We survey working metro tunnels at night to find rings that have changed shape. Tripod stations take too many shifts, so we need a laser scanning trolley that records the tunnel as it travels along the track.

1. Track: standard gauge, 1,435 mm. The backs of the wheel flanges must stand 1,360 mm apart to pass check rails (UIC 510-2). The trolley must not connect the two rails electrically.
2. Measurement: full-circle sections that include the rails and track bed, with walls up to 15 m away. Sections lie 15 mm apart or closer at 1.0 m/s or faster. The laser must be class 1.
3. Position: travel resolved to 0.5 mm, with the trolley's attitude logged. It must take our satellite antenna, which has a 5/8-11 UNC socket and is 160 mm across.
4. Travel: under its own power, or pushed by hand, on grades up to 3.5%, with 30 kg of extra kit aboard.
5. Safety: it moves only while the operator holds a control. It stops and holds on the grade when the control is let go or power fails, and still holds if one part of the drive breaks.
6. Power: 24 V, 250 W in all, four hours on a charge.
7. Access: our service lift takes 1.9 m across the trolley, 0.9 m along it and 1.8 m in height.
8. Handling: 130 kg at most, ready to run. It must separate into loads that give no person more than 20 kg, with four people at most.
9. Surroundings: dripping water and brake dust. No hosing down.
10. Volume: ten a year.
11. Cost: frame, running gear and housings together under 9,000 euros a trolley, instruments and batteries excluded.

# The design

## What the track and the grade ask
I take the trolley at 105 kg and add the 30 kg of kit. With 1% rolling drag, a 3.5% grade asks 135 × 9.81 × 0.045 = 60 N. Each wheel carries 135 × 9.81 / 4 = 331 N, and twice that when a stiff frame rocks onto two wheels on twisted track.

Sections 15 mm apart at 1.0 m/s need 67 mirror turns a second. Hand pushing alone would meet the spacing, but at an uneven speed, so I drive the trolley and let it be pushed as well.

## Where the scanner stands
The rangefinder module reads from 1 m, and the rails must be in the picture. The scan axis therefore stands 1,303 mm above the rail. A scanner over the middle of the deck would see mostly deck when it looks down, so it hangs at the front. Its beam plane lies 340 mm ahead of the trolley's centre, and the front flanges reach 325 mm. That leaves 15 mm to the beam's axis and 7 mm to the edge of a 16 mm beam. It is little, but more overhang would load the front further and use up lift depth.

The 480 mm wheelbase keeps the length near 750 mm. The price is stability: with the mass centred, a push along the track at 1.2 m height tips the trolley at 105 × 9.81 × 0.24 / 1.2 = 206 N. One person can push that hard, so a sign on the head must forbid pushing there. At a handle 0.9 m up, tipping takes 105 × 9.81 × 0.24 / 0.9 = 275 N, and with its brakes open the trolley rolls long before that.

## A frame between the rails
Deck, instruments and kit weigh about 920 N, or 460 N on each side. Two plain 20 x 2 tubes over the 1,505 mm between rail centres would see 460 × 1.505 / 4 = 173 N m, which is 220 MPa in a 787 mm³ section. That is almost the yield of S235. A second tube 116 mm above the first turns the same moment into 1,490 N along the tube, or 10 MPa. So the chassis is a welded truss of sawn tube on a 3 mm laser-cut S355 floor.

A 60 x 3 mast was the simple way up from the deck. The pedestal of 2.5 mm steel sheet has over forty times its bending stiffness, even across the two 120 mm holes, where 101 mm of each face remains. The side windows give hands and cables a way in.

## Wheels that insulate
Steel wheels would need insulating bushes. Cast nylon (PA6) wheels keep the rails apart by themselves. Their treads are 130 mm across and their flanges 170 mm; the flange faces stand 1,430 mm apart and the backs 1,360 mm. Each wheel is turned, then clamped by six M6 screws between an aluminium hub and a ring, or on the front right the odometer stub's flange.

The tread's load acts 87 mm outside the outer bearing. On a 15 mm shaft that gives 331 × 87 / 331 mm³ = 87 MPa, and 174 MPa when the trolley rocks. 42CrMo4 carries this easily. The outer 6002 bearing sees 331 × 178 / 91 = 647 N.

Each hanger is milled aluminium with two dowels. Welding pulls the frame about, so the ten steel pads above the hangers are faced in one set-up after welding, then reamed from one jig bar.

## Driving the front axle
The grade needs 60 N × 0.065 m = 3.9 N m. A 60 mm planetary gear motor gives 3 N m at 300 rpm. Coupled directly, it would pull only 46 N. A toothed belt from 24 to 40 teeth gives 4.8 N m after losses, or 74 N, at 180 rpm and 1.22 m/s. The peak of 8 N m stays under the couplings' 12 N m.

The front axle is in three lengths joined by disc couplings, so that no long shaft has to line up through six bearings. An M5 jack screw tightens the belt and props the motor's bracket.

## Two brakes, because a belt can break
The motor's spring brake gives 0.32 × 10 × 40/24 = 5.3 N m at the axle, or 82 N. Without the belt it holds nothing, so the left rear wheel has its own 3 N m spring brake, worth 46 N. Both open only while the pendant's paddle is held, whether driving or pushing. Stop buttons stand on the battery and on the pendant.

## Measuring travel
A 2,000-pulse encoder on the front right wheel gives 408 / 2,000 = 0.20 mm a pulse. A free rear wheel wouldn't feel drive slip. The front axle ties both rails' wheels together and lies only 100 mm behind the beam plane, so I choose it and limit the ramp to 0.3 m/s².

## A mirror without belt or gears
A frameless motor sits directly on the hollow spindle and turns it at 6,000 rpm, which puts sections 12 mm apart. A belt to the mirror would add wear and ripple. The steel cup has about 1.5 × 10⁻⁴ kg m², so 0.15 N m spins it up in 0.6 s, before drag and the rest of the rotor.

The class 1 rangefinder fires along the bore onto a 45 degree mirror. The window is a 4 degree cone, so its reflection leaves 8 degrees off the beam. O-rings and a desiccant keep the chamber dry.

## Power, cables and water
The instruments take 190 W from a 24 V, 40 Ah battery: 960 Wh × 0.8 / 190 = 4.0 h. Travel and brakes average 60 W from a separate 20 Ah battery, so a hard climb doesn't disturb the measurement.

The motor driver, contactor box, distributor, laptop converter and switch box are IP65. Others, such as the laptop, the meters, the batteries and the gear motor, have no stated rating. The control box draws air through a mat inside the pedestal, and the head's eaves reach 88 mm ahead of its fan grilles. The box's five outside plugs all have different codings.

## Made ten at a time
At under 9,000 euros a trolley, ten a year can't repay moulds or casting patterns. Plates and panels are laser cut, then bent, drilled or tapped. Shafts and scanner rings are turned; milling and grinding are kept for the hangers, the scanner's body, keyways and seats that need accuracy. The belt case is printed in nylon powder, which needs no mould. Bearings, brakes, motors, encoders and all electronics but the timing board are bought.

## Building it and taking it apart
The welded chassis is faced and painted. Wheel sets are built on the bench and dowelled up under the shelves; then come drive, deck, pedestal, box and head. Box and head are wired through the open front and rear before the panels close.

For carrying, four M6 bolts and five plugs free the instrument, once the pendant is lifted out of its holster. Both batteries and the laptop come out, the drive battery down through the floor.

## Check against the brief
- **Track:** met, 1,360 mm over flange backs; nylon wheels insulate.
- **Measurement:** spacing met, 12 mm at 1.22 m/s. The module covers 1 to 60 m and is class 1; reach on wet, dark lining is to be tested. A head tilt of 0.3 degrees would put the beam on a flange, so this is checked at calibration.
- **Position:** resolution met, 0.20 mm. An inertial unit logs attitude, and the mast has the antenna's stud. Starting uphill with the kit asks 60 + 135 × 0.3 = 100 N, or 68 + 155 × 0.3 = 115 N if the trolley weighs 125 kg, close to what wet rails may grip, so slip is to be tested.
- **Travel:** under its own power, 74 N against 60 N, or 64 N if the trolley weighs 115 kg, and 68 N at 125 kg with its changes. That last leaves 6 N on an estimated drag: to be tested. The paddle also frees the brakes for pushing, but there is no push handle, and the idle gear motor's drag adds to the push: to be tested. A removable push handle must go on the chassis, 0.9 m above the rail.
- **Safety:** met with both brakes, 128 N against a 46 N grade pull. With the belt broken, 46 N only equals that pull, and falls 4 N short of it if the trolley weighs 115 kg. Rolling drag must supply the margin: to be tested. If twisted track also takes the load off the left rear wheel, nothing holds: missed there. Both rear wheels must have 6 N m brakes, held open at half voltage to save power; one alone gives 6 / 0.065 = 92 N.
- **Power:** 24 V met. 250 W holds only as an average: at its rated 6 A the gear motor alone takes 24 × 6 = 144 W, or 334 W with the instruments. Must 250 W hold at every moment, even if climbs then go below 1.0 m/s? Four hours rests on the estimated 190 W, with no reserve beyond the last fifth of the battery: to be tested.
- **Access:** met, 1,680 mm wide, about 750 mm long and 1,606 mm high.
- **Handling:** 105 kg estimated. An itemised tally comes nearer 115 kg, still within 130 kg; to be weighed. About 70 kg remains on four grips, or 17.5 kg each. The instrument is about 30 kg for two people, but has no handles. The grips are 112 mm long and close to tie and strut, which is tight for gloves. The box must get two handles and the grips room for gloves; all changes together may add at most 10 kg, which makes 125 kg in all, and only 5 kg of it to those 70 kg: 75 / 4 = 18.8 kg each. The share at each grip is to be weighed.
- **Surroundings:** missed at the laptop, which stands uncovered on the deck; elsewhere to be tested. A sealed IP65 laptop must replace it, with a hood over its plugs, where the port covers stand open.
- **Couplings:** the half shaft's inner end rises by an estimated 0.23 mm at 331 N, against 0.3 mm allowed. When the trolley rocks it rises by twice that, less what the frame gives: to be tested. Twice is 0.46 mm, or 0.53 mm if the trolley weighs 125 kg with its changes. Bearing play of 0.025 mm adds 0.025 × 351 / 91 = 0.10 mm at that end, so longer couplings that allow 1 mm must replace these.
- **Volume:** met; nothing needs a mould or die.
- **Cost:** not costed. Sawn tube, laser-cut sheet, printed covers and standard bought units serve it.

The model below has none of these changes yet. Brakes, couplings, handles, grips, the laptop with its hood and the sign on the head must be in before release.

design.py (build123d, millimetres) builds the pieces and their assembly, and ends with product, the parts list, where each made piece names the folder of its shop programs. Its other words: bodies: what moves as one, the first standing still; joins: how the copies of a body hold; joints: a tree, each at 0 in the pose drawn; couples: gears, screws, belts and cables; rolls: how it runs on the floor; cables: drawn only; order: each copy with the way it comes from, and how far; show: about six seconds of the product at work; along: threaded on before the wire is fixed; carries: the load of its use; yearly: how many are made in a year; spec: the ratings, loads, sizes and flows of such a product; drives: what moves each axis; tools: tool points with their payload. Part 1 of 5:

FILE: design.py
"""Rail tunnel laser scanning trolley. X runs across the track, Y along it; it stands on its wheel flanges."""
import math
from collections import namedtuple
from functools import cache

from build123d import *


SIDES = (-1, 1)
CORNERS = [(sx, sy) for sy in SIDES for sx in SIDES]  # front left, front right, rear left, rear right
UP, DOWN, LEFT, RIGHT, FRONT, REAR = (0, 0, 1), (0, 0, -1), (-1, 0, 0), (1, 0, 0), (0, -1, 0), (0, 1, 0)
ON_BASE = (Align.CENTER, Align.CENTER, Align.MIN)
PITCH = {3: 0.5, 4: 0.7, 5: 0.8, 6: 1, 8: 1.25, 12: 1.5, 16: 1.5, 20: 1.5}  # M12 to M20 are the fine threads of glands and sockets
CLEAR = {3: 3.4, 4: 4.5, 5: 5.5, 6: 6.6, 8: 9}
SUNK_HEAD = 2.24  # ISO 10642 head, in diameters
DOWEL, SLIP, PRESS, RING_FIT = 6, 0.03, 0.02, 0.01  # on the diameter: a slip fit's play, a press fit's interference, and that of a k5 seat or the play of an H7 one

# Wheels and axles
GAUGE, GAUGE_PLAY, BACK_TO_BACK = 1435, 5, 1360  # standard gauge; the flanges' backs meet its check rails, to UIC 510-2
TREAD_D, FLANGE_D, FLANGE_W, WHEEL_W = 130, 170, 15, 90
WHEEL_WEB, WHEEL_RECESS_D, DISH_D, FLANGE_BACK_D, FLANGE_LEAD = 36, 96, 120, 150, 13
AXLE_Y, AXLE_Z, SHAFT_D = 240, FLANGE_D / 2, 15
SHANK_R = (SHAFT_D - 0.02) / 2  # beside the bearing seats, so that bearings, hubs and collars slide on
SHOULDER_D, SHAFT_CHAMFER, BACKING_D, BACKING_T = 16, 0.8, 21, 1  # between its bearings a shaft keeps its bar's size; a DIN 988 ring widens each shoulder
WHEEL_X = (GAUGE - GAUGE_PLAY) / 2 - FLANGE_W  # where the wheel lies on its hub
DISH = WHEEL_X - BACK_TO_BACK / 2
HUB_D, HUB_FLANGE, HUB_NECK_D, HUB_SPIGOT_D, HUB_SPIGOT_L, RING_T = 78, 10, 32, 35, 20, 4
WHEEL_BOLTS, WHEEL_PCD = 6, 58
HANGER_T, HANGER_R, HANGER_TAIL, HANGER_TOE = 20, 22, 85, 8
OUTER_HANGER_X, INNER_HANGER_X, MIDDLE_HANGER_X = 660, 580, 92
HANGER_SCREW_Y, HANGER_DOWEL_Y = (-12, 20), (4, 68)  # from the axle toward the middle
SEAT_W, SEAT_T, END_FLOAT = 25, 6, 0.1  # the faced pad over each hanger, and each bearing's play to its lip
BEARING_D, BEARING_W, BEARING_LIP_D, NOSE_D = 32, 9, 27, 20  # 6002 bearing, sealed, C3
COLLAR_D, COLLAR_W, COLLAR_NOSE, COLLAR_SCREW_Z = 28, 12, 1.5, 7
COUPLING_X, COUPLING_D, COUPLING_L, COUPLING_GAP, COUPLING_SCREW_Z = 210, 39, 66, 26, 22  # the shafts end in the hubs, clear of the discs
KEY_W, KEY_L, KEY_DEEP, KEYWAY_TOP = 5, 16, 3, 9.8  # DIN 6885
COUPLING_KEY_AT, WHEEL_KEY_AT, SHAFT_SHORT = 11, 25, 3  # the keys count from the shaft's end
HUB_X = OUTER_HANGER_X + HANGER_T / 2
HUB_SEAT = WHEEL_X - HUB_X
HUB_L = HUB_SEAT + HUB_SPIGOT_L
SHAFT_END_X = HUB_X + HUB_L - SHAFT_SHORT  # the end screw clamps hub and inner ring against the shaft's shoulder
CENTRE_SHAFT_L = 2 * COUPLING_X - COUPLING_GAP
HALF_SHAFT_L = SHAFT_END_X - COUPLING_X - COUPLING_GAP / 2
STUB_AXLE_L = SHAFT_END_X - INNER_HANGER_X + HANGER_T / 2 + COLLAR_W + 2
END_WASHER_D, END_WASHER_T = 25, 4
BRAKE_D, BRAKE_L, BRAKE_PCD, BRAKE_HUB_D, BRAKE_HUB_L, BRAKE_LEAD_Z, BRAKE_BOSS_R = 87, 42, 72, 24, 24, 28, 43  # the brake on the left rear wheel
BRAKE_AXLE_L = SHAFT_END_X - INNER_HANGER_X + HANGER_T / 2 + BRAKE_HUB_L - SHAFT_SHORT

# Chassis
TUBE, TUBE_WALL, LACING, STRUT, LACING_WALL = 20, 2, 12, 15, 1.5
FLOOR_Z, FLOOR_T, TRUSS_GAP, DECK_T = 152, 3, 96, 3
CHASSIS_X, CHASSIS_Y, DECK_X = 680, 200, 500  # half sizes
BAY, NODE_INSET, END_NODE_INSET, POST_X, END_TIE_X = 142, 12, 13, 435, 630
FLOOR_EDGE_Y, SHELF_Y, SHELF_X, MIDDLE_SHELF_X, MIDDLE_SHELF_Y = 222, 275, 365, 110, 264
RIB_X, RIB_T, RIB_L, RIB_H, RIB_EYE_D = (440, 630), 8, 68, 42, 20
LUG_X, LUG_W, LUG_T, LUG_SPAN, GRIP_Z, GRIP_D, GRIP_PLAY = 660, 34, 5, 114, 212, 25, 2
GRIP_L = LUG_SPAN - GRIP_PLAY
SHOULDER_SCREW = (6, 10, 5, 9.5)  # ISO 7379: diameter and length of shoulder and thread
PAD_X, PAD_Y, PAD_D, PAD_T, PAD_SCREW_X = 388, 252, 35, 12, 7
VENT_D, VENT_DOWN = 5, 20  # in the outer walls of the end posts, and of the chords under them
BEARER_X, BEARER_W, BEARER_T = 80, 40, 8
DECK_SCREW_X, DECK_SCREW_Y = (-440, -220, 0, 220, 440), (-135, 135)
RIVET_NUT_D, RIVET_NUT_HEAD, RIVET_NUT_L, RIVET_NUT_THREAD = 6, 7, 8.7, 4.5  # M4
DECK_PORTS, DECK_GROMMET = ((-22, -55), (22, -55), (0, -92)), (20, 15, 25)  # hole, bore and flange; the units' plugs pass
FLOOR_WINDOWS = ((-300, 75, 340, 190), (0, 115, 210, 110), (300, 100, 340, 140), (-95, -100, 100, 85), (85, -60, 80, 170), (285, -65, 200, 90))  # x, y, width, depth
FLOOR_TOP = FLOOR_Z + FLOOR_T
CHORD_TOP = FLOOR_TOP + TUBE
UPPER_Z = CHORD_TOP + TRUSS_GAP
DECK_Z = UPPER_Z + TUBE
DECK_TOP = DECK_Z + DECK_T
CHORD_Y, END_X = CHASSIS_Y - TUBE / 2, DECK_X - TUBE / 2
TIE_L = 2 * (CHASSIS_Y - TUBE)
MIDDLE_TIE_L = END_TIE_X - TUBE / 2 - DECK_X
DIAGONAL_RUN = BAY - 2 * NODE_INSET
END_DIAGONAL_RUN = (TIE_L - TUBE) / 2 - 2 * END_NODE_INSET
STRUT_RUN, STRUT_RISE = 164, 103
FLOOR_X = LUG_X + LUG_W / 2
FLOOR_UNDER = FLOOR_Z - AXLE_Z
HANGER_H = FLOOR_UNDER - SEAT_T

# Drive: HTD 5M belt from a gear motor under the deck
BELT_PITCH, BELT_TEETH, BELT_W, BELT_BACK, BELT_LAND = 5, 140, 15, 1.17, 0.57
BELT_TOOTH = ((0.58, 1.94), (1.07, 1.61), (1.44, 0.97), (1.8, 0))
AXLE_TEETH, MOTOR_TEETH, PULLEY_HUB_L, PULLEY_FACE, PULLEY_RIM = 40, 24, 8, 17, 1.5
MOTOR_X, MOTOR_Z, MOTOR_D, MOTOR_L, MOTOR_SHAFT_D, MOTOR_BOSS_D, MOTOR_PCD = -24, 205, 60, 200, 12, 32, 48
BRACKET_T, BRACKET_W, BRACKET_FOOT, BRACKET_H, BRACKET_R = 5, 80, 75, 88, 5
BELT_SLACKEN, BELT_TAKE_UP = 16, 4  # the motor's travel toward the axle, to lift the belt over the rims, and away from it
JACK_LUG, JACK_Z, JACK_EDGE, JACK_ROOM, JACK_L = (22, 28, 6), 20, 5, 5, 40  # the screw that tightens the belt and props the motor's bracket
BELT_SLOT_W, BELT_SLOT_Y = 26, (-180, -36)
CASE_R, CASE_WALL, CASE_LEAN, CASE_HOLES, HOOD_RIGHT, HOOD_FROM, HOOD_OPEN = 40.5, 2.5, 15, (20, 43), 21, 62, 213
EAR_W, EAR_T, EAR_AT, EAR_X, LUG_AT, INSERT_D, INSERT_L = 16, 5, (90, 145), (-24, 32), 24, 5, 8
AXLE_PITCH_R, MOTOR_PITCH_R = (n * BELT_PITCH / (2 * math.pi) for n in (AXLE_TEETH, MOTOR_TEETH))
BELT_FREE = BELT_TEETH * BELT_PITCH - math.pi * (AXLE_PITCH_R + MOTOR_PITCH_R)
BELT_SPAN = (BELT_FREE + math.sqrt(BELT_FREE ** 2 - 8 * (AXLE_PITCH_R - MOTOR_PITCH_R) ** 2)) / 4
BELT_RISE = math.asin((MOTOR_Z - AXLE_Z) / BELT_SPAN)
BELT_TAPER = math.asin((AXLE_PITCH_R - MOTOR_PITCH_R) / BELT_SPAN)
BELT_RUN = BELT_SPAN * math.cos(BELT_TAPER)
MOTOR_Y = BELT_SPAN * math.cos(BELT_RISE) - AXLE_Y
JACK_X, JACK_TIP_Y = MOTOR_X + BRACKET_T / 2, MOTOR_Y - BRACKET_W / 2
JACK_LUG_Y = JACK_TIP_Y - BELT_SLACKEN - JACK_ROOM
PULLEY_X = PULLEY_HUB_L + PULLEY_RIM + PULLEY_FACE / 2  # the hub's end
PULLEY_KEY_X = PULLEY_X - 12

# Bought units: size, where they stand, the pitch of their two tapped holes, and their cooling fins and sockets
Unit = namedtuple("Unit", "size at pitch fins sockets")
DRIVER = Unit((110, 80, 70), (-355, -85), 80, 0, 6)
CONTACTOR = Unit((120, 70, 75), (-225, -95), 90, 0, 5)
CONVERTER_19V = Unit((36, 100, 180), (-455, -85), 18, 3, 2)
DISTRIBUTOR = Unit((300, 60, 70), (0, 60), 280, 0, 9)
METER = Unit((56, 28, 24), (-386, -167), 40, 0, 2)
DRIVE_METER = METER._replace(at=(-310, METER.at[1]))
SWITCH_BOX = Unit((180, 36, 60), (-340, 174), 150, 0, 3)  # its key, selector and two charging sockets face the rear
CONTROL_PITCH, INLET_X, INLET_PLUG_END = 40, 71, 62  # the instrument battery's plug stands on the switch box
HOLDER_L, HOLDER_AT = 28, (-38, 30)  # the charging fuse in the contactor box's rear
SERVO = Unit((90, 90, 28), (70, 205), 70, 8, 6)
NETWORK = Unit((90, 70, 26), (-60, 90), 70, 0, 5)
CONVERTER_12V = Unit((100, 60, 32), (60, 90), 80, 9, 4)
UNIT_SOCKET = (10, 8, 4)
DRIVE_BATTERY, DRIVE_BATTERY_AT, DRIVE_BATTERY_SCREW = (290, 130, 85), (285, -60), (125, 50)  # it comes out through the floor

# Instrument battery, stop button, laptop
BATTERY, BATTERY_AT, TERMINALS = (135, 265, 200), (-350, -10), ((-35, -100), (-35, -55))  # minus, plus
TERMINAL_BOSS, TERMINAL_H, TERMINAL_CAPS = 6, 14, ((24, 24, 20), (26, 30, 36))  # M8 studs
BATTERY_GRIP, BATTERY_GRIP_WELL = (20, 8), (70, 120, 36)  # the handle in its lid
CAGE_ANGLE, CAGE_WALL, CAGE_BEND_R, CAGE_PLAY, CAGE_RIM, TRAY_T, TRAY_APRON = 20, 2, 2, 1.5, 5, 3, 35
FLARE_Z, FLARE_W, FLARE_L, FLARE_LEAN = BATTERY[2] + 2, 14, 15, 20  # tabs that lead the battery in
STRAP_W, STRAP_T, STRAP_Z = 12, 1.5, 170
ROD_X, ROD_Y, ROD_L = BATTERY_AT[0], 146, 240
BAR_W, BAR_T, BAR_R, BAR_KNEE, BAR_RISE, BAR_TAB, BAR_TAB_W, BAR_TAB_Y, BAR_TILT = 30, 5, 6, 28, 56, 84, 80, -95, 35
STOP_BOX, STOP_BASE_H, STOP_WALL, STOP_AT, STOP_FIX, STOP_GLAND_L = (68, 68, 53), 27, 2.5, 48, (20, 27), 26
LAPTOP, LAPTOP_AT, LID_T, LID_H = (254, 390, 22), (370, 55), 10, 250
LAPTOP_SOCKET_X, LAPTOP_SOCKET_Z = (-80, -50, -25, 95), 12  # network first, dongle last
BATTERY_Z = DECK_TOP + TRAY_T
BATTERY_TOP = BATTERY_Z + BATTERY[2]

# Odometer
ODOMETER_X, ENCODER_D, ENCODER_L, ARM_PORT_D, ENCODER_PCD = 834, 38, 39, 22, 30
TETHER_T, TETHER_H, QUILL_D, QUILL_END, CLAMP_D, CLAMP_Z = 0.4, 6, 14, 20, 20, (-24, -12)  # the encoder's spring mount and hollow shaft
STAY_Y, STAY_D, SPACER_WALL = -160, 12, 2.5
ARM_T, ARM_END_D, ARM_DISC_D, ARM_SET, GUARD_X = 6, 24, 44, 4, 878
CLIP_AT, CLIP_BORE, CLIP_T, CLIP_W, CLIP_REACH = 35, 5, 1.2, 10, 10.5
STUB_D, STUB_L, STUB_NECK_D, STUB_NECK_L, STUB_PIN_D, STUB_PIN_L = 20, 71, 14, 22, 10, 28
STUB_PILOT_L, STUB_ROOT_R = 5, 8
STAY_Z = FLOOR_TOP + TUBE / 2
ARM_L = math.hypot(STAY_Y + AXLE_Y, STAY_Z - AXLE_Z)
STAY_X = END_TIE_X - TUBE / 2 + TUBE_WALL
STAY_L, SPACER_L = ODOMETER_X - ARM_T - STAY_X, GUARD_X - ODOMETER_X

# Pedestal
WALL_T, FOOT_T, FLANGE_T, PEDESTAL_H = 2.5, 6, 8, 579
FOOT_X, FOOT_Y, NECK_X, NECK_Y = 193, 155, 142, 135  # half sizes over the walls
FOOT_FLANGE, FOOT_WINDOW, TOP_FLANGE, TOP_WINDOW = (420, 376), (360, 284), (354, 310), (256, 186)
FOOT_BOLT, FOOT_DOWEL, BOX_BOLT, BOX_DOWEL_Y = (72, 171), (90, 171), 110, 112
PORTHOLES = ((0, 150, 120), (-88, 256, 120), (88, 256, 120), (0, 376, 70), (0, 473, 70))  # across, up, diameter
SIDE_WINDOWS, WINDOW_MARGIN = ((120, 290), (350, 513)), 50  # from and to, up the wall
TRIM_L, TRIM_H, TRIM_T, TRIM_PINCH = 186, 8, 1.2, 0.5  # on the sills that cables cross
CORD_GRIP_AT, CORD_GRIP_L, CORD_GRIP_THREAD, CORD_GRIP_NUT, PENDANT_LEAD_D = (-120, 135), 44, 7, (24, 3), 8  # M20, in the rear wall
FOOT_TOP = DECK_TOP + FOOT_T
NECK_Z = FOOT_TOP + PEDESTAL_H
LEAN_X, LEAN_Y = math.atan2(FOOT_X - NECK_X, PEDESTAL_H), math.atan2(FOOT_Y - NECK_Y, PEDESTAL_H)

# Control box; heights on its walls count from its underside
BOX_X, BOX_Y, BOX_H, BOX_PLATE_T, BOX_SIDE_T, PANEL_T = 147, 149, 360, 10, 5, 3
PANEL_PLAY, PANEL_END_PLAY, PANEL_RISE = 1, 0.5, 28  # at each side and end of a panel; the rear one reaches up behind the head's cover
SEAL_W, SEAL_T, SEAL_GAP = 4, 3, 2  # foam strips, and the gap that they fill when a panel is screwed home on base and top
SIDE_SCREW_Y, PANEL_SCREW_X = (-100, 0, 100), (-120, -40, 40, 120)
BASE_SLOTS, BASE_SLOT_PITCH, BASE_SLOT = 11, 21, (11, 120)  # air inlets, too narrow for a finger
BOX_TOP_WINDOW, HEAD_BOLT, HEAD_DOWEL = 210, 115, (120, 50)
BASE_SOCKETS, FILTER = ((-82, -80), (-48, -80)), (236, 132, 8)  # supply and stop line; the mat under the inlets
EDGE_PAD, EDGE_PAD_AT = (12, 58, 2), (139, 85)
FAN_X, FAN_Z, FAN, FAN_T, FAN_PITCH, GRILLE_RINGS, GRILLE_SPOKE = 55, 308, 60, 25, 50, ((8, 16), (19, 27)), 4
SWITCH_AT, SWITCH_CUT, SWITCH_L = (-95, 246), (22, 28.7), 20
HATCH_Z, HATCH, HATCH_CUT, HATCH_SCREW, FUSE_PITCH, FUSE_L = 220, (112, 78), (80, 50), (50, 33), 96, 30
RECEIVER_AT, RECEIVER_FACE, RECEIVER_BODY, RECEIVER_SCREW, BEZEL_T = (43, 116), (138, 94), (118, 76, 130), (64, 42), 5
RECEIVER_SCREEN, RECEIVER_SCREEN_AT = (84, 37), (-22, -4)
SOCKET_Y, SOCKET_Z, SOCKET_L = (10, 50, 90), 75, 8
HOLSTER_AT, HOLSTER_L, HOLSTER_H, HOLSTER_W, HOLSTER_R, HOLSTER_SCREW = (20, 150), 78, 40, 70, 4, (22, 28)  # on the rear panel
PENDANT_AT, PENDANT_HEAD, PENDANT_GRIP_D, PENDANT_GRIP_L, PENDANT_END = 48, (54, 54, 50), 34, 120, 140
RACK_Y, RACK_W, RACK_H, RACK_FOOT, RACK_T, RACK_R, RACK_SCREW = 70, 250, 270, 30, 3, 4, (70, 90)
BOARD, BOARD_T, BOARD_AT, BOARD_HOLES, STANDOFF_L = (120, 80), 1.6, (-55, 205), (110, 70), 10
BOARD_PLUGS = {"supply": (36, -30), "receiver": (12, -30), "network": (-12, -30), "driver": (-36, -30), "odometer": (-34, 30), "inertial": (-10, 30), "servo": (12, 30),
               "rangefinder": (34, 30), "stop": (50, 16)}
BOX_Z = NECK_Z + FLANGE_T
BOX_TOP = BOX_Z + BOX_H
BOX_PLATE = (2 * (BOX_X - BOX_SIDE_T), 2 * BOX_Y)

# Head; its side view is given as (y, z)
SENSOR_T, SENSOR_CORNER_R, CHEEK_T, COVER_T, COVER_R = 11, 7, 6, 2, 3
RIDGE, FRONT_SLOPE, FRONT_SLOPE_L = (-80, 1512), 48, 240
DRIP_GAP, DRIP_LAP = 2, 25  # the cover's rear leg hangs outside the rear panel, and laps it
HEAD_REAR_Y = BOX_Y + PANEL_T + DRIP_GAP
CHEEK_SKIRT = ((HEAD_REAR_Y, 990), (-45, 990), (-60, 945), (-152, 945), (-152, BOX_TOP), (-200, BOX_TOP), (-236, 1292))
CHEEK_SCREWS_LOW, CHEEK_SCREW_Y = ((-135, 965), (132, 1030)), (-135, 0, 135)
COVER_SCREWS = ((0, 25), (0, 115), (0, 205), (1, 50), (1, 250), (2, 35))  # slope, and distance along it
FRONT_SCREW_X, FRONT_PORT_D, GASKET_T, GASKET_LAP = (-130, -85, 85, 130), 80, 1.5, 0.5
TAPE, TAPE_AT, SHORT_TAPE, SHORT_TAPE_AT, SIDE_TARGET_AT = (50, 300, 0.4), (-95, 1128), (50, 276, 0.4), (92, 1177), (92, 1012)
TARGET_D, TARGET_AT = 34, ((13, 214), (92, 210), (106, 80))  # across, and up the front slope
WHIP_AT, WHIP_L, WHIP_LEAN = (-50, 1198), 250, 11
MAST_Y, MAST_D, MAST_L = 128, 25, 270
BOOT_FLANGE, BOOT_T, BOOT_H, BOOT_GRIP = (52, 42), 2, 28, 1.5
ANTENNA_STUD_D, ANTENNA_PITCH, ANTENNA_STUD_L, ANTENNA_D = 15.875, 2.309, 20, 160  # 5/8-11 UNC
HEAD_SLOT_X, HEAD_SLOT, COAX_X, COAX_AT, COAX_GROMMET = 84, (26, 150), 32, 225, (25, 19, 31)
RIM_H, RIM_WALL, RIM_SPIGOT_L, WINDOW_R = 12, 2, 4, 10  # round the cable slot
RANGER, RANGER_Y, RANGER_SCREW = (100, 120, 110), -58, (58, 45)
IMU, IMU_Y, IMU_SCREW = (100, 90, 75), 60, (58, 33)
PULL_DOWEL_L, PULL_THREAD_L = 20, 6  # ISO 8735 dowels with an M4 thread to draw them by
DOWEL_SLOT = 2  # the box, the head and both units each stand on one dowel in a hole and one in a slot, this long between centres
LENS_D, LENS_L, APERTURE_D = 25, 89, 16
RANGER_SOCKET_Y, RANGER_SOCKET_Z, IMU_SOCKET_Z, UNIT_FOOT_T = (-45, -33, -21, -9), 60, 45, 6
SENSOR_TOP = BOX_TOP + SENSOR_T
EAVES = (RIDGE[0] - FRONT_SLOPE_L * math.cos(math.radians(FRONT_SLOPE)), RIDGE[1] - FRONT_SLOPE_L * math.sin(math.radians(FRONT_SLOPE)))
SHOULDER = (HEAD_REAR_Y, RIDGE[1] - (HEAD_REAR_Y - RIDGE[0]) / math.tan(math.radians(FRONT_SLOPE)))
COVER_LINE = (EAVES, RIDGE, SHOULDER, (HEAD_REAR_Y, BOX_TOP + PANEL_RISE - DRIP_LAP))

# Scanner; its lengths count forward from the front of its body
BODY, BODY_L, BODY_CHAMFER, BODY_Y = 130, 90, 30, -242
BODY_BORE, BODY_REAR_BORE = 84, 86
BODY_PCD, BODY_SCREW_SEAT, BODY_FOOT_X, BODY_FOOT_Z, BODY_DOWEL_Z = 102, 38, 22, (-20, -70), (-12, -78)
BARREL_D, BARREL_NECK_D, BARREL_NECK_L, BARREL_L, SPIGOT_L = 126, 118, 26, 68, 5
WINDOW_D, WINDOW_WALL, WINDOW_L, CAP_D, CAP_L, DISC_D, DISC_H = 112, 3, 57, 112, 41, 85, 5
WINDOW_LEAN = 4  # its own reflection leaves 8 degrees off the beam, and dies in the spindle's black bore
CAP_BORE, CAP_FLOOR, WINDOW_LAP, WINDOW_GLUE = 90, 19, 12, 0.4  # silicone takes up the acrylic's swelling with heat
CORD, GROOVE_W, GROOVE_DEEP, CRUSH_CORD, CRUSH_CHAMFER = 2, 2.65, 1.5, 1.5, 2.1  # O-rings
MOUNT_FROM, MOUNT_STEP, MOUNT_END, MOUNT_PILOT_D, MOUNT_SEAL_D, MOUNT_GROOVE_Z, BOSS_D = 46, 56, 64, 104, 98, 58, 56  # the window's mount on the barrel
BACK_D, BACK_T, BACK_PCD, BACK_BORE, BACK_FLOOR, BACK_GROOVE_Z = 108, 3, 98, 80, (-60, -52), -57  # the cup that shuts the body
FRONT_BEARING, REAR_BEARING = (30, 42, 7), (25, 37, 7)  # 6806 and 6805, C3, with seals that don't rub
WAVE_D, WAVE_BORE, WAVE_T, WAVE_ROOM, SLEEVE_D = 36.6, 32, 0.4, 1.7, 28.5
STATOR_D, STATOR_BORE, STACK_L, STACK_END, ROTOR_BORE, WINDING_L = 50, 35, 14, 52, 26, 4
SHIELD_D, SHIELD_T, SHIELD_SPIGOT_D, SHIELD_PCD, LEAD_R = 80, 8, 60, 70, 25  # both leads run at LEAD_R from the axis
SHROUD_BORE, SHROUD_WALL, SHROUD_END, SHROUD_SCREW_X, SHROUD_EAR = 40, 1.2, -49, 26, (9, 3)  # between these leads and what turns
DESICCANT_Z, DESICCANT_CAP = -36, (28, 9)  # in the body's right flat
DESICCANT_THREAD, DESICCANT_L = 10, 32
SPINDLE_BORE, CUP_D, CUP_BORE, CUP_FROM, CUP_TO, CUP_PCD, PLUG_T = 18, 50, 36, 76, 124, 43, 5
BEAM_Z, BEAM_PORT_D, BALANCE_PORT_D, MIRROR_D, MIRROR_T = 98, 19.5, 25, 25, 3
PLUG_PIN_D, PLUG_PIN_L, SHIELD_PORT_D = 3, 10, 8
CODE_RING_D, CODE_RING_L, LOCK_NUT_L, READER_SCREW, READER_W, READER_T = 38, 12, 7, (9, 24), 26, 10
SCAN_Z = SENSOR_TOP + BODY / 2
WINDOW_END = BARREL_L + WINDOW_L
CAP_END = WINDOW_END + CAP_L
WINDOW_TAPER = math.tan(math.radians(WINDOW_LEAN))
MOUNT_LIP_R, CAP_LIP_R = (round(WINDOW_D / 2 - WINDOW_WALL - WINDOW_GLUE - z * WINDOW_TAPER, 1) for z in (WINDOW_LAP, WINDOW_L))
FRONT_SEAT_R, REAR_SEAT_R = (FRONT_BEARING[1] + RING_FIT) / 2, (REAR_BEARING[1] + SLIP) / 2  # both outer rings slide in; the wave washer loads them with 60 N
BARREL_END, LIP_END = BARREL_L + SPIGOT_L, BARREL_L + WINDOW_LAP
SHIELD_BACK = -SPIGOT_L - SHIELD_T
SPINDLE_END = SHIELD_BACK - CODE_RING_L - LOCK_NUT_L - 1
ROTOR_FROM, ROTOR_END = STACK_END - STACK_L - 2, STACK_END + 2
SLEEVE_FROM = SHIELD_BACK + REAR_BEARING[2]
WEDGE_Z = BEAM_Z + MIRROR_T * math.sqrt(2)
WEDGE_TIP = BEAM_Z - MIRROR_D / 2


# Sketch and feature helpers

Hole = namedtuple("Hole", "kind at along size depth through")


def holes(kind, size, depth, spots, along=DOWN, through=False):
    """Drilled holes of one kind: "plain", "ream", "tap" (depth of the thread), "sunk" (for a screw of that size) or "rivet" (for a rivet nut)."""
    return [Hole(kind, tuple(spot), along, size, depth, through) for spot in spots]


def frame(origin, z=UP, x=None):
    return Location(Plane(origin=origin, z_dir=z, x_dir=x or (REAR if abs(z[0]) > 0.99 else RIGHT)))


def four(x, y, *z):
    return [(sx * x, sy * y, *z) for sx, sy in CORNERS]


def around(centre, spots):
    return [(centre[0] + x, centre[1] + y) for x, y in spots]


def circle_of(diameter, count, start, *z):
    turns = [math.radians(start + 360 * k / count) for k in range(count)]
    return [(diameter / 2 * math.cos(t), diameter / 2 * math.sin(t), *z) for t in turns]


def rod(diameter, start, end, mode=Mode.ADD):
    with Locations((0, 0, start)):
        Cylinder(diameter / 2, end - start, align=ON_BASE, mode=mode)


def block(size, at=(0, 0, 0), mode=Mode.ADD):
    with Locations(at):
        Box(*size, align=ON_BASE, mode=mode)


def drill(pattern):
    for hole in pattern:
        with Locations(Plane(origin=hole.at, z_dir=hole.along)):
            rod(CLEAR[hole.size] if hole.kind == "sunk" else hole.size, -1 if hole.through else 0, hole.depth, Mode.SUBTRACT)
            if hole.kind in ("sunk", "rivet"):
                head = (SUNK_HEAD * hole.size if hole.kind == "sunk" else RIVET_NUT_HEAD) / 2
                Cone(head, 1, head - 1, align=ON_BASE, mode=Mode.SUBTRACT)
            if hole.kind == "tap" and not hole.through:
                rod(hole.size - PITCH[hole.size], 0, hole.depth + 3 * PITCH[hole.size], Mode.SUBTRACT)


def pierce(diameter, spots):
    """Round holes in the sketch that is being built."""
    with Locations(*[spot[:2] for spot in spots]):
        Circle(diameter / 2, mode=Mode.SUBTRACT)


def dowel_slot(spot):
    """A close slot in the sketch that is being built. It points at the other dowel of the pair, across the origin."""
    with Locations(spot):
        SlotCenterToCenter(DOWEL_SLOT, DOWEL + SLIP, rotation=math.degrees(math.atan2(spot[1], spot[0])), mode=Mode.SUBTRACT)


def outline(corners):
    """A polygon; a third number rounds that corner, or chamfers it if it is negative."""
    with BuildSketch() as sketch:
        Polygon(*[c[:2] for c in corners], align=None)
        for x, y, *edge in corners:
            if edge:
                corner = sketch.vertices().sort_by_distance((x, y, 0))[0]
                fillet(corner, edge[0]) if edge[0] > 0 else chamfer(corner, -edge[0])
    return sketch.sketch


def spin(section, mode=Mode.ADD):
    """Revolves (radius, z) corners about z."""
    revolve(Plane.XZ * outline(section), Axis.Z, mode=mode)


def leg(line, k):
    """The underside of the k-th leg of a bent sheet: x runs along the leg, z into the sheet."""
    (x0, z0), (x1, z1) = line[k:k + 2]
    return Plane(origin=(x0, 0, z0), x_dir=(x1 - x0, 0, z1 - z0), z_dir=(z0 - z1, 0, x1 - x0))


def fold(line, thickness, radius, width):
    """Bent sheet, centred on y = 0, whose underside follows the (x, z) corners of line."""
    ways = [leg(line, k) for k in range(len(line) - 1)]
    under, over = [], []
    for point, a, b in zip(line, ways[:1] + ways, ways + ways[-1:]):
        shift = (a.z_dir + b.z_dir) * thickness / (1 + a.z_dir.dot(b.z_dir))
        radii = [] if a is b else [radius + thickness, radius] if a.z_dir.dot(b.x_dir) > 0 else [radius, radius + thickness]
        under.append((*point, *radii[:1]))
        over.append((point[0] + shift.X, point[1] + shift.Z, *radii[1:]))
    extrude(Plane.XZ * outline(under + over[::-1]), amount=width / 2, both=True)


def on_leg(line, k, along, across, height=0):
    return tuple(leg(line, k).from_local_coords((along, across, height)))


def unit_spots(unit, *z):
    return [(unit.at[0] + side * unit.pitch / 2, unit.at[1], *z) for side in SIDES]


# Chassis: a weldment of square tube on a laser-cut floor

def square_tube(size, wall, length):
    with BuildSketch(Plane.YZ) as section:
        RectangleRounded(size, size, wall + 0.5)
        RectangleRounded(size - 2 * wall, size - 2 * wall, 0.5, mode=Mode.SUBTRACT)
    return extrude(section.sketch, amount=length / 2, both=True, mode=Mode.PRIVATE)


def straight_tube(length, pattern=()):
    with BuildPart() as tube:
        add(square_tube(TUBE, TUBE_WALL, length))
        drill(pattern)
    return tube.part


def mitres(run, rise, upright_top=False):
    """Length and saw angles of a brace; its foot is cut level, its top level or upright."""
    slope = math.degrees(math.atan2(rise, run))
    return math.hypot(run, rise), slope - 90, slope if upright_top else slope - 90


def brace(size, length, start, end):
    with BuildPart() as tube:
        add(square_tube(size, LACING_WALL, length + 4 * size))
        for side, angle in zip(SIDES, (start, end)):
            turn = math.radians(angle)
            split(bisect_by=Plane(origin=(side * length / 2, 0, 0), z_dir=(-side * math.cos(turn), side * math.sin(turn), 0)))
    return tube.part


LOWER_CHORD_L, UPPER_CHORD_L, END_POST_L = 2 * CHASSIS_X, 2 * (DECK_X - TUBE), TRUSS_GAP + TUBE
UPPER_CHORD_HOLES = holes("rivet", RIVET_NUT_D, TUBE_WALL + 1, [(x, 0, TUBE / 2) for x in DECK_SCREW_X], through=True)
LOWER_CHORD_HOLES = holes("plain", VENT_D, TUBE_WALL + 1, [(side * END_X, 0, TUBE / 2) for side in SIDES], through=True)
END_POST_HOLES = holes("plain", VENT_D, TUBE_WALL + 1, [(END_POST_L / 2 - VENT_DOWN, 0, TUBE / 2)], through=True)
DECK_TIE_HOLES = holes("rivet", RIVET_NUT_D, TUBE_WALL + 1, [(x, 0, TUBE / 2) for x in DECK_SCREW_Y], through=True)
# The stay fits the outer wall and is screwed against the inner one, so that the tube isn't crushed.
END_TIE_HOLES = holes("plain", CLEAR[6], TUBE_WALL + 1, [(STAY_Y, TUBE / 2, 0)], FRONT, True) + holes("ream", STAY_D + SLIP, TUBE_WALL + 1, [(STAY_Y, -TUBE / 2, 0)], REAR, True)
DIAGONAL, END_DIAGONAL = mitres(DIAGONAL_RUN, TRUSS_GAP), mitres(END_DIAGONAL_RUN, TRUSS_GAP)
END_STRUT = mitres(STRUT_RUN, STRUT_RISE, upright_top=True)


def make_lower_chord():
    return straight_tube(LOWER_CHORD_L, LOWER_CHORD_HOLES)


def make_upper_chord():
    return straight_tube(UPPER_CHORD_L, UPPER_CHORD_HOLES)


def make_cross_tie():
    return straight_tube(TIE_L)


def make_deck_tie():
    return straight_tube(TIE_L, DECK_TIE_HOLES)


def make_end_tie():
    return straight_tube(TIE_L, END_TIE_HOLES)


def make_middle_tie():
    return straight_tube(MIDDLE_TIE_L)


def make_post():
    return straight_tube(TRUSS_GAP)


def make_end_post():
    return straight_tube(END_POST_L, END_POST_HOLES)


def make_diagonal():
    return brace(LACING, *DIAGONAL)


def make_end_diagonal():
    return brace(LACING, *END_DIAGONAL)


def make_end_strut():
    return brace(STRUT, *END_STRUT)


# Each hanger as (x, side of the trolley in y, way in x that its bearing faces)
HANGERS = [(sx * x, sy, sx * way) for sx, sy in CORNERS for x, way in ((INNER_HANGER_X, -1), (OUTER_HANGER_X, 1))]
HANGERS += [(sx * MIDDLE_HANGER_X, -1, sx) for sx in SIDES]
BRAKED = (-INNER_HANGER_X, 1, 1)  # the hanger that carries the wheel brake
HANGER_SCREWS = [(x, sy * (AXLE_Y - y), FLOOR_TOP) for x, sy, way in HANGERS for y in HANGER_SCREW_Y]
HANGER_DOWELS = [(x, sy * (AXLE_Y - y)) for x, sy, way in HANGERS for y in HANGER_DOWEL_Y]
BRACKET_SPOTS = [(-x, side * 25) for x in (35, 62) for side in SIDES]
BRACKET_SCREWS = [(MOTOR_X + BRACKET_T + x, MOTOR_Y + y) for x, y in BRACKET_SPOTS]
PACK_SCREWS = around(DRIVE_BATTERY_AT, four(*DRIVE_BATTERY_SCREW))
PAD_SPOTS = [(side * PAD_SCREW_X, 0) for side in SIDES]
PAD_SCREWS = [spot for middle in four(PAD_X, PAD_Y) for spot in around(middle, PAD_SPOTS)]
CASE_SCREWS = [(x, along - AXLE_Y) for along in EAR_AT for x in EAR_X]


def make_floor_plate():
    quarter = [(MIDDLE_SHELF_X, MIDDLE_SHELF_Y, 6), (MIDDLE_SHELF_X, FLOOR_EDGE_Y, 6), (SHELF_X, FLOOR_EDGE_Y, 6), (SHELF_X, SHELF_Y, 6), (FLOOR_X, SHELF_Y, 6)]
    half = quarter + [(x, -y, r) for x, y, r in quarter[::-1]]
    with BuildPart() as plate:
        with BuildSketch():
            add(outline(half + [(-x, -y, r) for x, y, r in half]))
            with Locations(*[(sx * (DECK_X + MIDDLE_TIE_L / 2), 0) for sx in SIDES]):
                RectangleRounded(MIDDLE_TIE_L - 8, TIE_L - 8, 6, mode=Mode.SUBTRACT)
            for x, y, width, depth in FLOOR_WINDOWS:
                with Locations((x, y)):
                    RectangleRounded(width, depth, 20, mode=Mode.SUBTRACT)
            with Locations((0, sum(BELT_SLOT_Y) / 2)):
                RectangleRounded(BELT_SLOT_W, BELT_SLOT_Y[1] - BELT_SLOT_Y[0], 3, mode=Mode.SUBTRACT)
            with Locations(*around((0, (BELT_TAKE_UP - BELT_SLACKEN) / 2), BRACKET_SCREWS)):
                SlotCenterToCenter(BELT_SLACKEN + BELT_TAKE_UP, CLEAR[5], rotation=90, mode=Mode.SUBTRACT)
            pierce(CLEAR[6] + 1, HANGER_SCREWS + HANGER_DOWELS)
            pierce(CLEAR[8], [(0, sy * AXLE_Y) for sy in SIDES])  # towing eye and lamp
            pierce(CLEAR[4], unit_spots(DRIVER) + unit_spots(CONTACTOR) + CASE_SCREWS)
            pierce(CLEAR[5], PACK_SCREWS + PAD_SCREWS)
        extrude(amount=FLOOR_T)
    return plate.part


BEARER_HOLES = holes("tap", 8, BEARER_T, [(FOOT_BOLT[0] - BEARER_X, sy * FOOT_BOLT[1], BEARER_T) for sy in SIDES], through=True)
# The dowel holes of the bearers and of the pedestal's foot are reamed from one jig plate.
BEARER_HOLES += holes("ream", DOWEL - PRESS, BEARER_T, [(FOOT_DOWEL[0] - BEARER_X, FOOT_DOWEL[1], BEARER_T)], through=True)


def make_bearer():
    with BuildPart() as bearer:
        block((BEARER_W, TIE_L, BEARER_T))
        drill(BEARER_HOLES)
    return bearer.part


# The ten pads are faced in one set-up once the chassis is welded, and are drilled and reamed from one jig bar across the trolley.
HANGER_PAD_HOLES = (holes("plain", CLEAR[6], SEAT_T, [(0, y, 0) for y in HANGER_SCREW_Y], UP, True)
                    + holes("ream", DOWEL - PRESS, SEAT_T, [(0, y, 0) for y in HANGER_DOWEL_Y], UP, True))


def make_hanger_pad():
    with BuildPart() as pad:
        block((SEAT_W, HANGER_R + HANGER_TAIL, SEAT_T), (0, (HANGER_TAIL - HANGER_R) / 2, 0))
        drill(HANGER_PAD_HOLES)
    return pad.part


def make_shelf_rib():
    with BuildPart() as rib:
        with BuildSketch():
            add(outline([(0, 0), (RIB_L, 0), (RIB_L, RIB_H, 22), (0, RIB_H, 6)]))
            pierce(RIB_EYE_D, [(RIB_L - 26, RIB_H / 2)])
        extrude(amount=RIB_T)
    return rib.part


def make_grip_lug():
    height = GRIP_Z - FLOOR_TOP
    with BuildPart() as lug:
        with BuildSketch():
            Rectangle(LUG_W, height, align=(Align.CENTER, Align.MAX))
            Circle(LUG_W / 2)
            pierce(CLEAR[6], [(0, 0)])
        extrude(amount=LUG_T)
    return lug.part


PAD_HOLES = holes("tap", 5, PAD_T, [(*spot, PAD_T) for spot in PAD_SPOTS], through=True)


def make_rest_pad():
    with BuildPart() as pad:
        rod(PAD_D, 0, PAD_T)
        drill(PAD_HOLES)
    return pad.part


JACK_HOLES = holes("tap", 5, JACK_LUG[2], [(0, JACK_Z, JACK_LUG[2])], through=True)


def make_jack_lug():
    width, height, thickness = JACK_LUG
    with BuildPart() as lug:
        extrude(outline([(JACK_EDGE - width, 0), (JACK_EDGE, 0), (JACK_EDGE, height, 3), (JACK_EDGE - width, height, 10)]), amount=thickness)
        drill(JACK_HOLES)
    return lug.part


# A grip is screwed tight to its outer lug; its other end slides in the inner lug on a shoulder screw, which takes up the weldment's scatter.
GRIP_SECTION = [(0, 0), (GRIP_D / 2, 0, -1), (GRIP_D / 2, GRIP_L, -1), (0, GRIP_L)]
GRIP_HOLES = holes("tap", SHOULDER_SCREW[2], 12, [(0, 0, 0)], UP) + holes("tap", 6, 14, [(0, 0, GRIP_L)])


def make_grip():
    with BuildPart() as grip:
        spin(GRIP_SECTION)
        drill(GRIP_HOLES)
    return grip.part


DECK_SCREWS = [(x, sy * CHORD_Y) for sy in SIDES for x in DECK_SCREW_X] + [(sx * END_X, y) for sx in SIDES for y in DECK_SCREW_Y]
DECK_HOLES = holes("sunk", 4, DECK_T, [(*spot, DECK_T) for spot in DECK_SCREWS], through=True)
FOOT_DOWELS = [(side * FOOT_DOWEL[0], side * FOOT_DOWEL[1]) for side in SIDES]
RODS = [(ROD_X, BATTERY_AT[1] + sy * ROD_Y) for sy in SIDES]
DECK_UNIT_SCREWS = unit_spots(CONVERTER_19V) + unit_spots(DISTRIBUTOR) + unit_spots(SWITCH_BOX)
METER_SCREWS = unit_spots(METER) + unit_spots(DRIVE_METER)


def make_deck():
    with BuildPart() as deck:
        with BuildSketch():
            RectangleRounded(2 * DECK_X, 2 * CHASSIS_Y, 3)
            pierce(DECK_GROMMET[0], DECK_PORTS)
            pierce(CLEAR[8], four(*FOOT_BOLT))
            pierce(CLEAR[6], FOOT_DOWELS + RODS)
            pierce(CLEAR[4], DECK_UNIT_SCREWS + METER_SCREWS)
        extrude(amount=DECK_T)
        drill(DECK_HOLES)
    return deck.part


# Running gear

def tangent(point, radius, side):
    """Where a line from point touches a circle about the origin."""
    turn = math.atan2(point[1], point[0]) + side * math.acos(radius / math.hypot(*point))
    return radius * math.cos(turn), radius * math.sin(turn)


def hanger(tail, boss=HANGER_R, pattern=()):
    """The bearing slides in from above, and floats between this lip and its partner's; the gusset points along x the way of tail."""
    seat, lip = (BEARING_D + RING_FIT) / 2, HANGER_T - BEARING_W - END_FLOAT
    with BuildPart() as part:
        with BuildSketch():
            with BuildLine():
                heel, toe = (-HANGER_R, HANGER_H), (HANGER_TAIL, HANGER_H - HANGER_TOE)
                top = Polyline(tangent(heel, boss, 1), heel, (HANGER_TAIL, HANGER_H), toe, tangent(toe, boss, -1))
                ThreePointArc(top @ 1, (0, -boss), top @ 0)
            make_face()
            if tail < 0:
                mirror(about=Plane.YZ, mode=Mode.REPLACE)
        extrude(amount=HANGER_T)
        spin([(0, 0), (BEARING_LIP_D / 2, 0), (BEARING_LIP_D / 2, lip), (seat, lip),
              (seat, HANGER_T - 0.5), (seat + 0.5, HANGER_T), (0, HANGER_T)], Mode.SUBTRACT)
        drill([*hanger_holes(tail), *pattern])
    return part.part


def hanger_holes(tail):
    screws, dowels = ([(tail * y, HANGER_H, HANGER_T / 2) for y in row] for row in (HANGER_SCREW_Y, HANGER_DOWEL_Y))
    return holes("tap", 6, 15, screws, FRONT) + holes("ream", DOWEL + SLIP, 11, dowels, FRONT)


def make_right_hanger():
    return hanger(1)


def make_left_hanger():
    return hanger(-1)


BRAKE_SCREWS = circle_of(BRAKE_PCD, 3, 30)
BRAKE_HANGER_HOLES = holes("tap", 4, 11, [(*spot, HANGER_T) for spot in BRAKE_SCREWS])


def make_brake_hanger():
    """Its wider boss carries the wheel brake, centred on the bearing."""
    return hanger(-1, BRAKE_BOSS_R, BRAKE_HANGER_HOLES)


def shaft_end(end, way, seat):
    """From an end of a shaft, the given way over its shank and the bearing seat that begins at seat, to the top of the shoulder."""
    radius, shoulder = (SHAFT_D + RING_FIT) / 2, seat + way * (BEARING_W + BACKING_T)
    return [(SHANK_R, end), (SHANK_R, seat), (radius, seat), (radius, shoulder), (SHOULDER_D / 2, shoulder)]


def shaft_ends(length, seats):
    """seats: where the two bearings begin."""
    return shaft_end(0, 1, seats[0]), shaft_end(length, -1, seats[1] + BEARING_W)[::-1]


def wheel_seats(length):
    outer = length + SHAFT_SHORT - HUB_L
    return outer - (OUTER_HANGER_X - INNER_HANGER_X) - HANGER_T, outer - BEARING_W


def key_floor(z, seats):
    return (SHOULDER_D if seats[0] < z < seats[1] else SHAFT_D) / 2 - KEY_DEEP


def shaft(length, seats, keyways, pattern=()):
    """Along z, with keyways toward +x."""
    first, second = shaft_ends(length, seats)
    with BuildPart() as part:
        spin([(0, 0), (*first[0], -SHAFT_CHAMFER), *first[1:], *second[:-1], (*second[-1], -SHAFT_CHAMFER), (0, length)])
        for z in keyways:
            with BuildSketch(Plane.YZ.offset(key_floor(z, seats))):
                with Locations((0, z)):
                    SlotOverall(KEY_L, KEY_W, rotation=90)
            extrude(amount=KEY_W, mode=Mode.SUBTRACT)
        drill(pattern)
    return part.part


CENTRE_KEYWAYS = (COUPLING_KEY_AT, CENTRE_SHAFT_L / 2 + PULLEY_KEY_X, CENTRE_SHAFT_L - COUPLING_KEY_AT)
CENTRE_SEATS = [CENTRE_SHAFT_L / 2 + side * (MIDDLE_HANGER_X + (HANGER_T - BEARING_W) / 2) - BEARING_W / 2 for side in SIDES]
HALF_SEATS, STUB_SEATS, BRAKE_SEATS = (wheel_seats(length) for length in (HALF_SHAFT_L, STUB_AXLE_L, BRAKE_AXLE_L))
HALF_KEYWAYS, BRAKE_KEYWAYS = ((COUPLING_KEY_AT, length - WHEEL_KEY_AT) for length in (HALF_SHAFT_L, BRAKE_AXLE_L))
STUB_KEYWAYS = (STUB_AXLE_L - WHEEL_KEY_AT,)
HALF_SHAFT_HOLES, STUB_AXLE_HOLES = (holes("tap", 6, 16, [(0, 0, length)]) for length in (HALF_SHAFT_L, STUB_AXLE_L))
BRAKE_AXLE_HOLES = holes("tap", 6, 16, [(0, 0, 0)], UP) + holes("tap", 6, 16, [(0, 0, BRAKE_AXLE_L)])


def make_centre_shaft():
    return shaft(CENTRE_SHAFT_L, CENTRE_SEATS, CENTRE_KEYWAYS)


def make_half_shaft():
    return shaft(HALF_SHAFT_L, HALF_SEATS, HALF_KEYWAYS, HALF_SHAFT_HOLES)


def make_stub_axle():
    return shaft(STUB_AXLE_L, STUB_SEATS, STUB_KEYWAYS, STUB_AXLE_HOLES)

def make_brake_axle():
    return shaft(BRAKE_AXLE_L, BRAKE_SEATS, BRAKE_KEYWAYS, BRAKE_AXLE_HOLES)


SEAT_R = SHAFT_D / 2
COLLAR_SECTION = [(SEAT_R, 0, -0.5), (NOSE_D / 2, 0), (NOSE_D / 2, COLLAR_NOSE, 0.5), (COLLAR_D / 2, COLLAR_NOSE, -0.5), (COLLAR_D / 2, COLLAR_W, -0.5), (SEAT_R, COLLAR_W, -0.5)]
COLLAR_HOLES = holes("tap", 5, COLLAR_D / 2 - 5, [(COLLAR_D / 2, 0, COLLAR_SCREW_Z)], LEFT, True)


def make_collar():
    with BuildPart() as collar:
        spin(COLLAR_SECTION)
        drill(COLLAR_HOLES)
    return collar.part


def keyway(width, top, length):
    with Locations((top / 2, 0, 0)):
        Box(top, width, length, align=ON_BASE, mode=Mode.SUBTRACT)


HUB_SECTION = [(SEAT_R, 0, -0.5), (NOSE_D / 2 + 1, 0), (NOSE_D / 2 + 1, 2, 0.8), (HUB_NECK_D / 2, 6), (HUB_NECK_D / 2, HUB_SEAT - HUB_FLANGE, 2),
               (HUB_D / 2, HUB_SEAT - HUB_FLANGE, -1), (HUB_D / 2, HUB_SEAT, -0.5), (HUB_SPIGOT_D / 2 - 0.03, HUB_SEAT, 0.5),
               (HUB_SPIGOT_D / 2 - 0.03, HUB_L, -1), (SEAT_R, HUB_L, -0.5)]
HUB_HOLES = holes("tap", 6, HUB_FLANGE, circle_of(WHEEL_PCD, WHEEL_BOLTS, 30, HUB_SEAT), through=True)


def make_hub():
    with BuildPart() as hub:
        spin(HUB_SECTION)
        keyway(KEY_W, KEYWAY_TOP, HUB_L)
        drill(HUB_HOLES)
    return hub.part


WHEEL_SECTION = [(HUB_SPIGOT_D / 2, 0, -1), (WHEEL_RECESS_D / 2, 0, 3), (DISH_D / 2, -DISH, 3), (FLANGE_BACK_D / 2, -DISH, 8), (FLANGE_D / 2, FLANGE_LEAD - DISH, 5),
                 (FLANGE_D / 2, FLANGE_W - 4, 5), (TREAD_D / 2, FLANGE_W + 1, 6), (TREAD_D / 2, WHEEL_W, -2),
                 (WHEEL_RECESS_D / 2, WHEEL_W, -1), (WHEEL_RECESS_D / 2, WHEEL_WEB, 2), (HUB_SPIGOT_D / 2, WHEEL_WEB, -1)]
WHEEL_HOLES = holes("plain", CLEAR[6], WHEEL_WEB, circle_of(WHEEL_PCD, WHEEL_BOLTS, 30, 0), UP, True)


def make_wheel():
    with BuildPart() as wheel:
        spin(WHEEL_SECTION)
        drill(WHEEL_HOLES)
    return wheel.part


def make_wheel_ring():
    with BuildPart() as ring:
        with BuildSketch():
            Circle(HUB_D / 2)
            pierce(HUB_SPIGOT_D + 3, [(0, 0)])
            pierce(CLEAR[6], circle_of(WHEEL_PCD, WHEEL_BOLTS, 30))
        extrude(amount=RING_T)
    return ring.part


def make_axle_washer():
    with BuildPart() as washer:
        with BuildSketch():
            Circle(END_WASHER_D / 2)
            pierce(CLEAR[6], [(0, 0)])
        extrude(amount=END_WASHER_T)
    return washer.part


BRACKET_LINE = ((-BRACKET_FOOT, 0), (0, 0), (0, BRACKET_H))
BRACKET_HOLES = holes("tap", 5, BRACKET_T, [(*spot, 0) for spot in BRACKET_SPOTS], UP, True)


def make_motor_bracket():
    with BuildPart() as bracket:
        fold(BRACKET_LINE, BRACKET_T, BRACKET_R, BRACKET_W)
        with BuildSketch(Plane(origin=(0, 0, MOTOR_Z - FLOOR_TOP), x_dir=REAR, z_dir=LEFT)):
            Circle((MOTOR_BOSS_D + 0.3) / 2)
            with Locations(*circle_of(MOTOR_PCD, 4, 45)):
                Circle(CLEAR[5] / 2)
        extrude(amount=BRACKET_T, mode=Mode.SUBTRACT)
        drill(BRACKET_HOLES)
    return bracket.part


# The case that keeps fingers out of the belt. It is drawn about the axle, with x to the rear, y up and z to the right.

CASE_X, FLOOR_OVER = BELT_SLOT_W / 2 + CASE_WALL, FLOOR_TOP - AXLE_Z
STRAND_OUT = (math.degrees(BELT_RISE - BELT_TAPER) + 90, math.degrees(BELT_RISE + BELT_TAPER) - 90)  # the way that the upper and the lower strand face
CAP_SCREWS = [(-INSERT_L, side * LUG_AT, EAR_X[0]) for side in SIDES]


def meet(first, second):
    """Where two lines cross, each given by the angle of its normal and its distance from the origin."""
    (a, p), (b, q) = ((math.radians(angle), distance) for angle, distance in (first, second))
    return (p * math.sin(b) - q * math.sin(a)) / math.sin(b - a), (q * math.cos(a) - p * math.cos(b)) / math.sin(b - a)


def ears(right_wall, middle, thickness, hole):
    for along in EAR_AT:
        for low, high in ((EAR_X[0] - EAR_W / 2, -CASE_X), (right_wall, EAR_X[1] + EAR_W / 2)):
            block((EAR_W, thickness, high - low), (along, middle, low))
    drill(holes("plain", hole, thickness, [(along, middle + thickness / 2, x) for along in EAR_AT for x in EAR_X], FRONT))


def lower_case(side, hole):
    """The trough under the floor, behind the axle (side 1) or ahead of it, with the lugs that join the two."""
    for r, half, mode in ((CASE_R, CASE_X, Mode.ADD), (CASE_R - CASE_WALL, CASE_X - CASE_WALL, Mode.SUBTRACT)):
        roof, front, under = (90, FLOOR_UNDER), (180 - CASE_LEAN, r), (STRAND_OUT[1], r)
        extrude(outline([meet(roof, front), (*meet(front, under), r), meet(under, roof)]), amount=half, both=True, mode=mode)
    rod(CASE_HOLES[0], -CASE_X, 0, Mode.SUBTRACT)
    rod(CASE_HOLES[1], 0, CASE_X, Mode.SUBTRACT)
    split(bisect_by=Plane.YZ, keep=Keep.TOP if side > 0 else Keep.BOTTOM)
    for _, y, z in CAP_SCREWS:
        block((INSERT_L, 12, EAR_W / 2 - z - CASE_X), (side * INSERT_L / 2, y, z - EAR_W / 2))
    drill(holes("plain", hole, 2 * INSERT_L, CAP_SCREWS, RIGHT))


def make_belt_guard():
    with BuildPart() as guard:
        lower_case(1, INSERT_D)
        ears(CASE_X, FLOOR_UNDER - EAR_T / 2, EAR_T, CLEAR[4])
    return guard.part


def make_pulley_cap():
    with BuildPart() as cap:
        lower_case(-1, CLEAR[4])
    return cap.part


def make_belt_hood():
    with BuildPart() as hood:
        for wall, mode in ((0, Mode.ADD), (CASE_WALL, Mode.SUBTRACT)):
            r = CASE_R - wall - AXLE_PITCH_R + MOTOR_PITCH_R
            floor, over, rear = (90, FLOOR_OVER), (STRAND_OUT[0], CASE_R - wall), (0, MOTOR_Y + AXLE_Y + BELT_TAKE_UP + r)
            side_view = outline([meet(over, floor), meet(floor, rear), (*meet(rear, over), r)])
            extrude(Pos(0, 0, wall - CASE_X) * side_view, amount=CASE_X + HOOD_RIGHT + CASE_WALL - 2 * wall, dir=UP, mode=mode)
        split(bisect_by=Plane.YZ.offset(HOOD_FROM))
        with Locations((HOOD_OPEN, 0, -CASE_X)):
            Box(BELT_SPAN, BELT_SPAN, CASE_WALL, align=Align.MIN, mode=Mode.SUBTRACT)  # the motor's bracket closes this side
        ears(HOOD_RIGHT + CASE_WALL, FLOOR_OVER + INSERT_L / 2, INSERT_L, INSERT_D)
    return hood.part


# Odometer

# The stub's flange takes the place of the wheel's ring, under its six screws; its pilot centres it in the wheel, and the encoder rides on its pin.
STUB_PILOT_R = HUB_SPIGOT_D / 2 - 0.03
STUB_SECTION = [(0, -STUB_PILOT_L), (STUB_PILOT_R, -STUB_PILOT_L, -0.5), (STUB_PILOT_R, 0, 0.5), (HUB_D / 2, 0, -0.5), (HUB_D / 2, RING_T, -0.5), (STUB_D / 2, RING_T, STUB_ROOT_R),
                (STUB_D / 2, STUB_L - STUB_NECK_L, -1), (STUB_NECK_D / 2, STUB_L - STUB_NECK_L, 1.5), (STUB_NECK_D / 2, STUB_L, -0.5),
                (STUB_PIN_D / 2 - 0.01, STUB_L, 1), (STUB_PIN_D / 2 - 0.01, STUB_L + STUB_PIN_L, -0.5), (0, STUB_L + STUB_PIN_L)]
STUB_HOLES = holes("plain", CLEAR[6], RING_T, circle_of(WHEEL_PCD, WHEEL_BOLTS, 30, 0), UP, True)


def make_odometer_stub():
    with BuildPart() as stub:
        spin(STUB_SECTION)
        drill(STUB_HOLES)
    return stub.part


def arm_outline():
    with BuildSketch() as sketch:
        with Locations((ARM_L, 0)):
            Circle(ARM_DISC_D / 2)
        with Locations((ARM_L / 2, 0)):
            SlotCenterToCenter(ARM_L, ARM_END_D)
    return sketch.sketch


def make_encoder_arm():
    with BuildPart() as arm:
        with BuildSketch():
            add(arm_outline())
            SlotCenterToCenter(ARM_SET, CLEAR[6], mode=Mode.SUBTRACT)  # sets the encoder in line with the axle
            pierce(ARM_PORT_D, [(ARM_L, 0)])
        extrude(amount=ARM_T)
        drill(ARM_HOLES)
    return arm.part


ARM_HOLES = holes("plain", CLEAR[3], ARM_T, [(ARM_L + x, y, ARM_T) for x, y in circle_of(ENCODER_PCD, 3, 60)], through=True)


GUARD_HOLES = holes("tap", 4, ARM_T, [(CLIP_AT, 0, ARM_T)], through=True)


def make_guard_arm():
    """Its disc covers the encoder's end, and stands past its rim."""
    with BuildPart() as arm:
        with BuildSketch():
            add(arm_outline())
            pierce(CLEAR[6], [(0, 0)])
        extrude(amount=ARM_T)
        drill(GUARD_HOLES)
    return arm.part


STAY_SECTION = [(0, 0), (STAY_D / 2, 0, -0.5), (STAY_D / 2, STAY_L, -0.5), (0, STAY_L)]
STAY_HOLES = holes("tap", 6, 12, [(0, 0, 0)], UP) + holes("tap", 6, 12, [(0, 0, STAY_L)])


def make_stay():
    with BuildPart() as stay:
        spin(STAY_SECTION)
        drill(STAY_HOLES)
    return stay.part


def make_arm_spacer():
    with BuildPart() as tube:
        rod(STAY_D, 0, SPACER_L)
        rod(STAY_D - 2 * SPACER_WALL, 0, SPACER_L, Mode.SUBTRACT)
    return tube.part


# Battery cage

CAGE_X, CAGE_Y = (size / 2 + CAGE_PLAY + CAGE_WALL for size in BATTERY[:2])


def from_battery(spots):
    return [(x - BATTERY_AT[0], y - BATTERY_AT[1]) for x, y in spots]
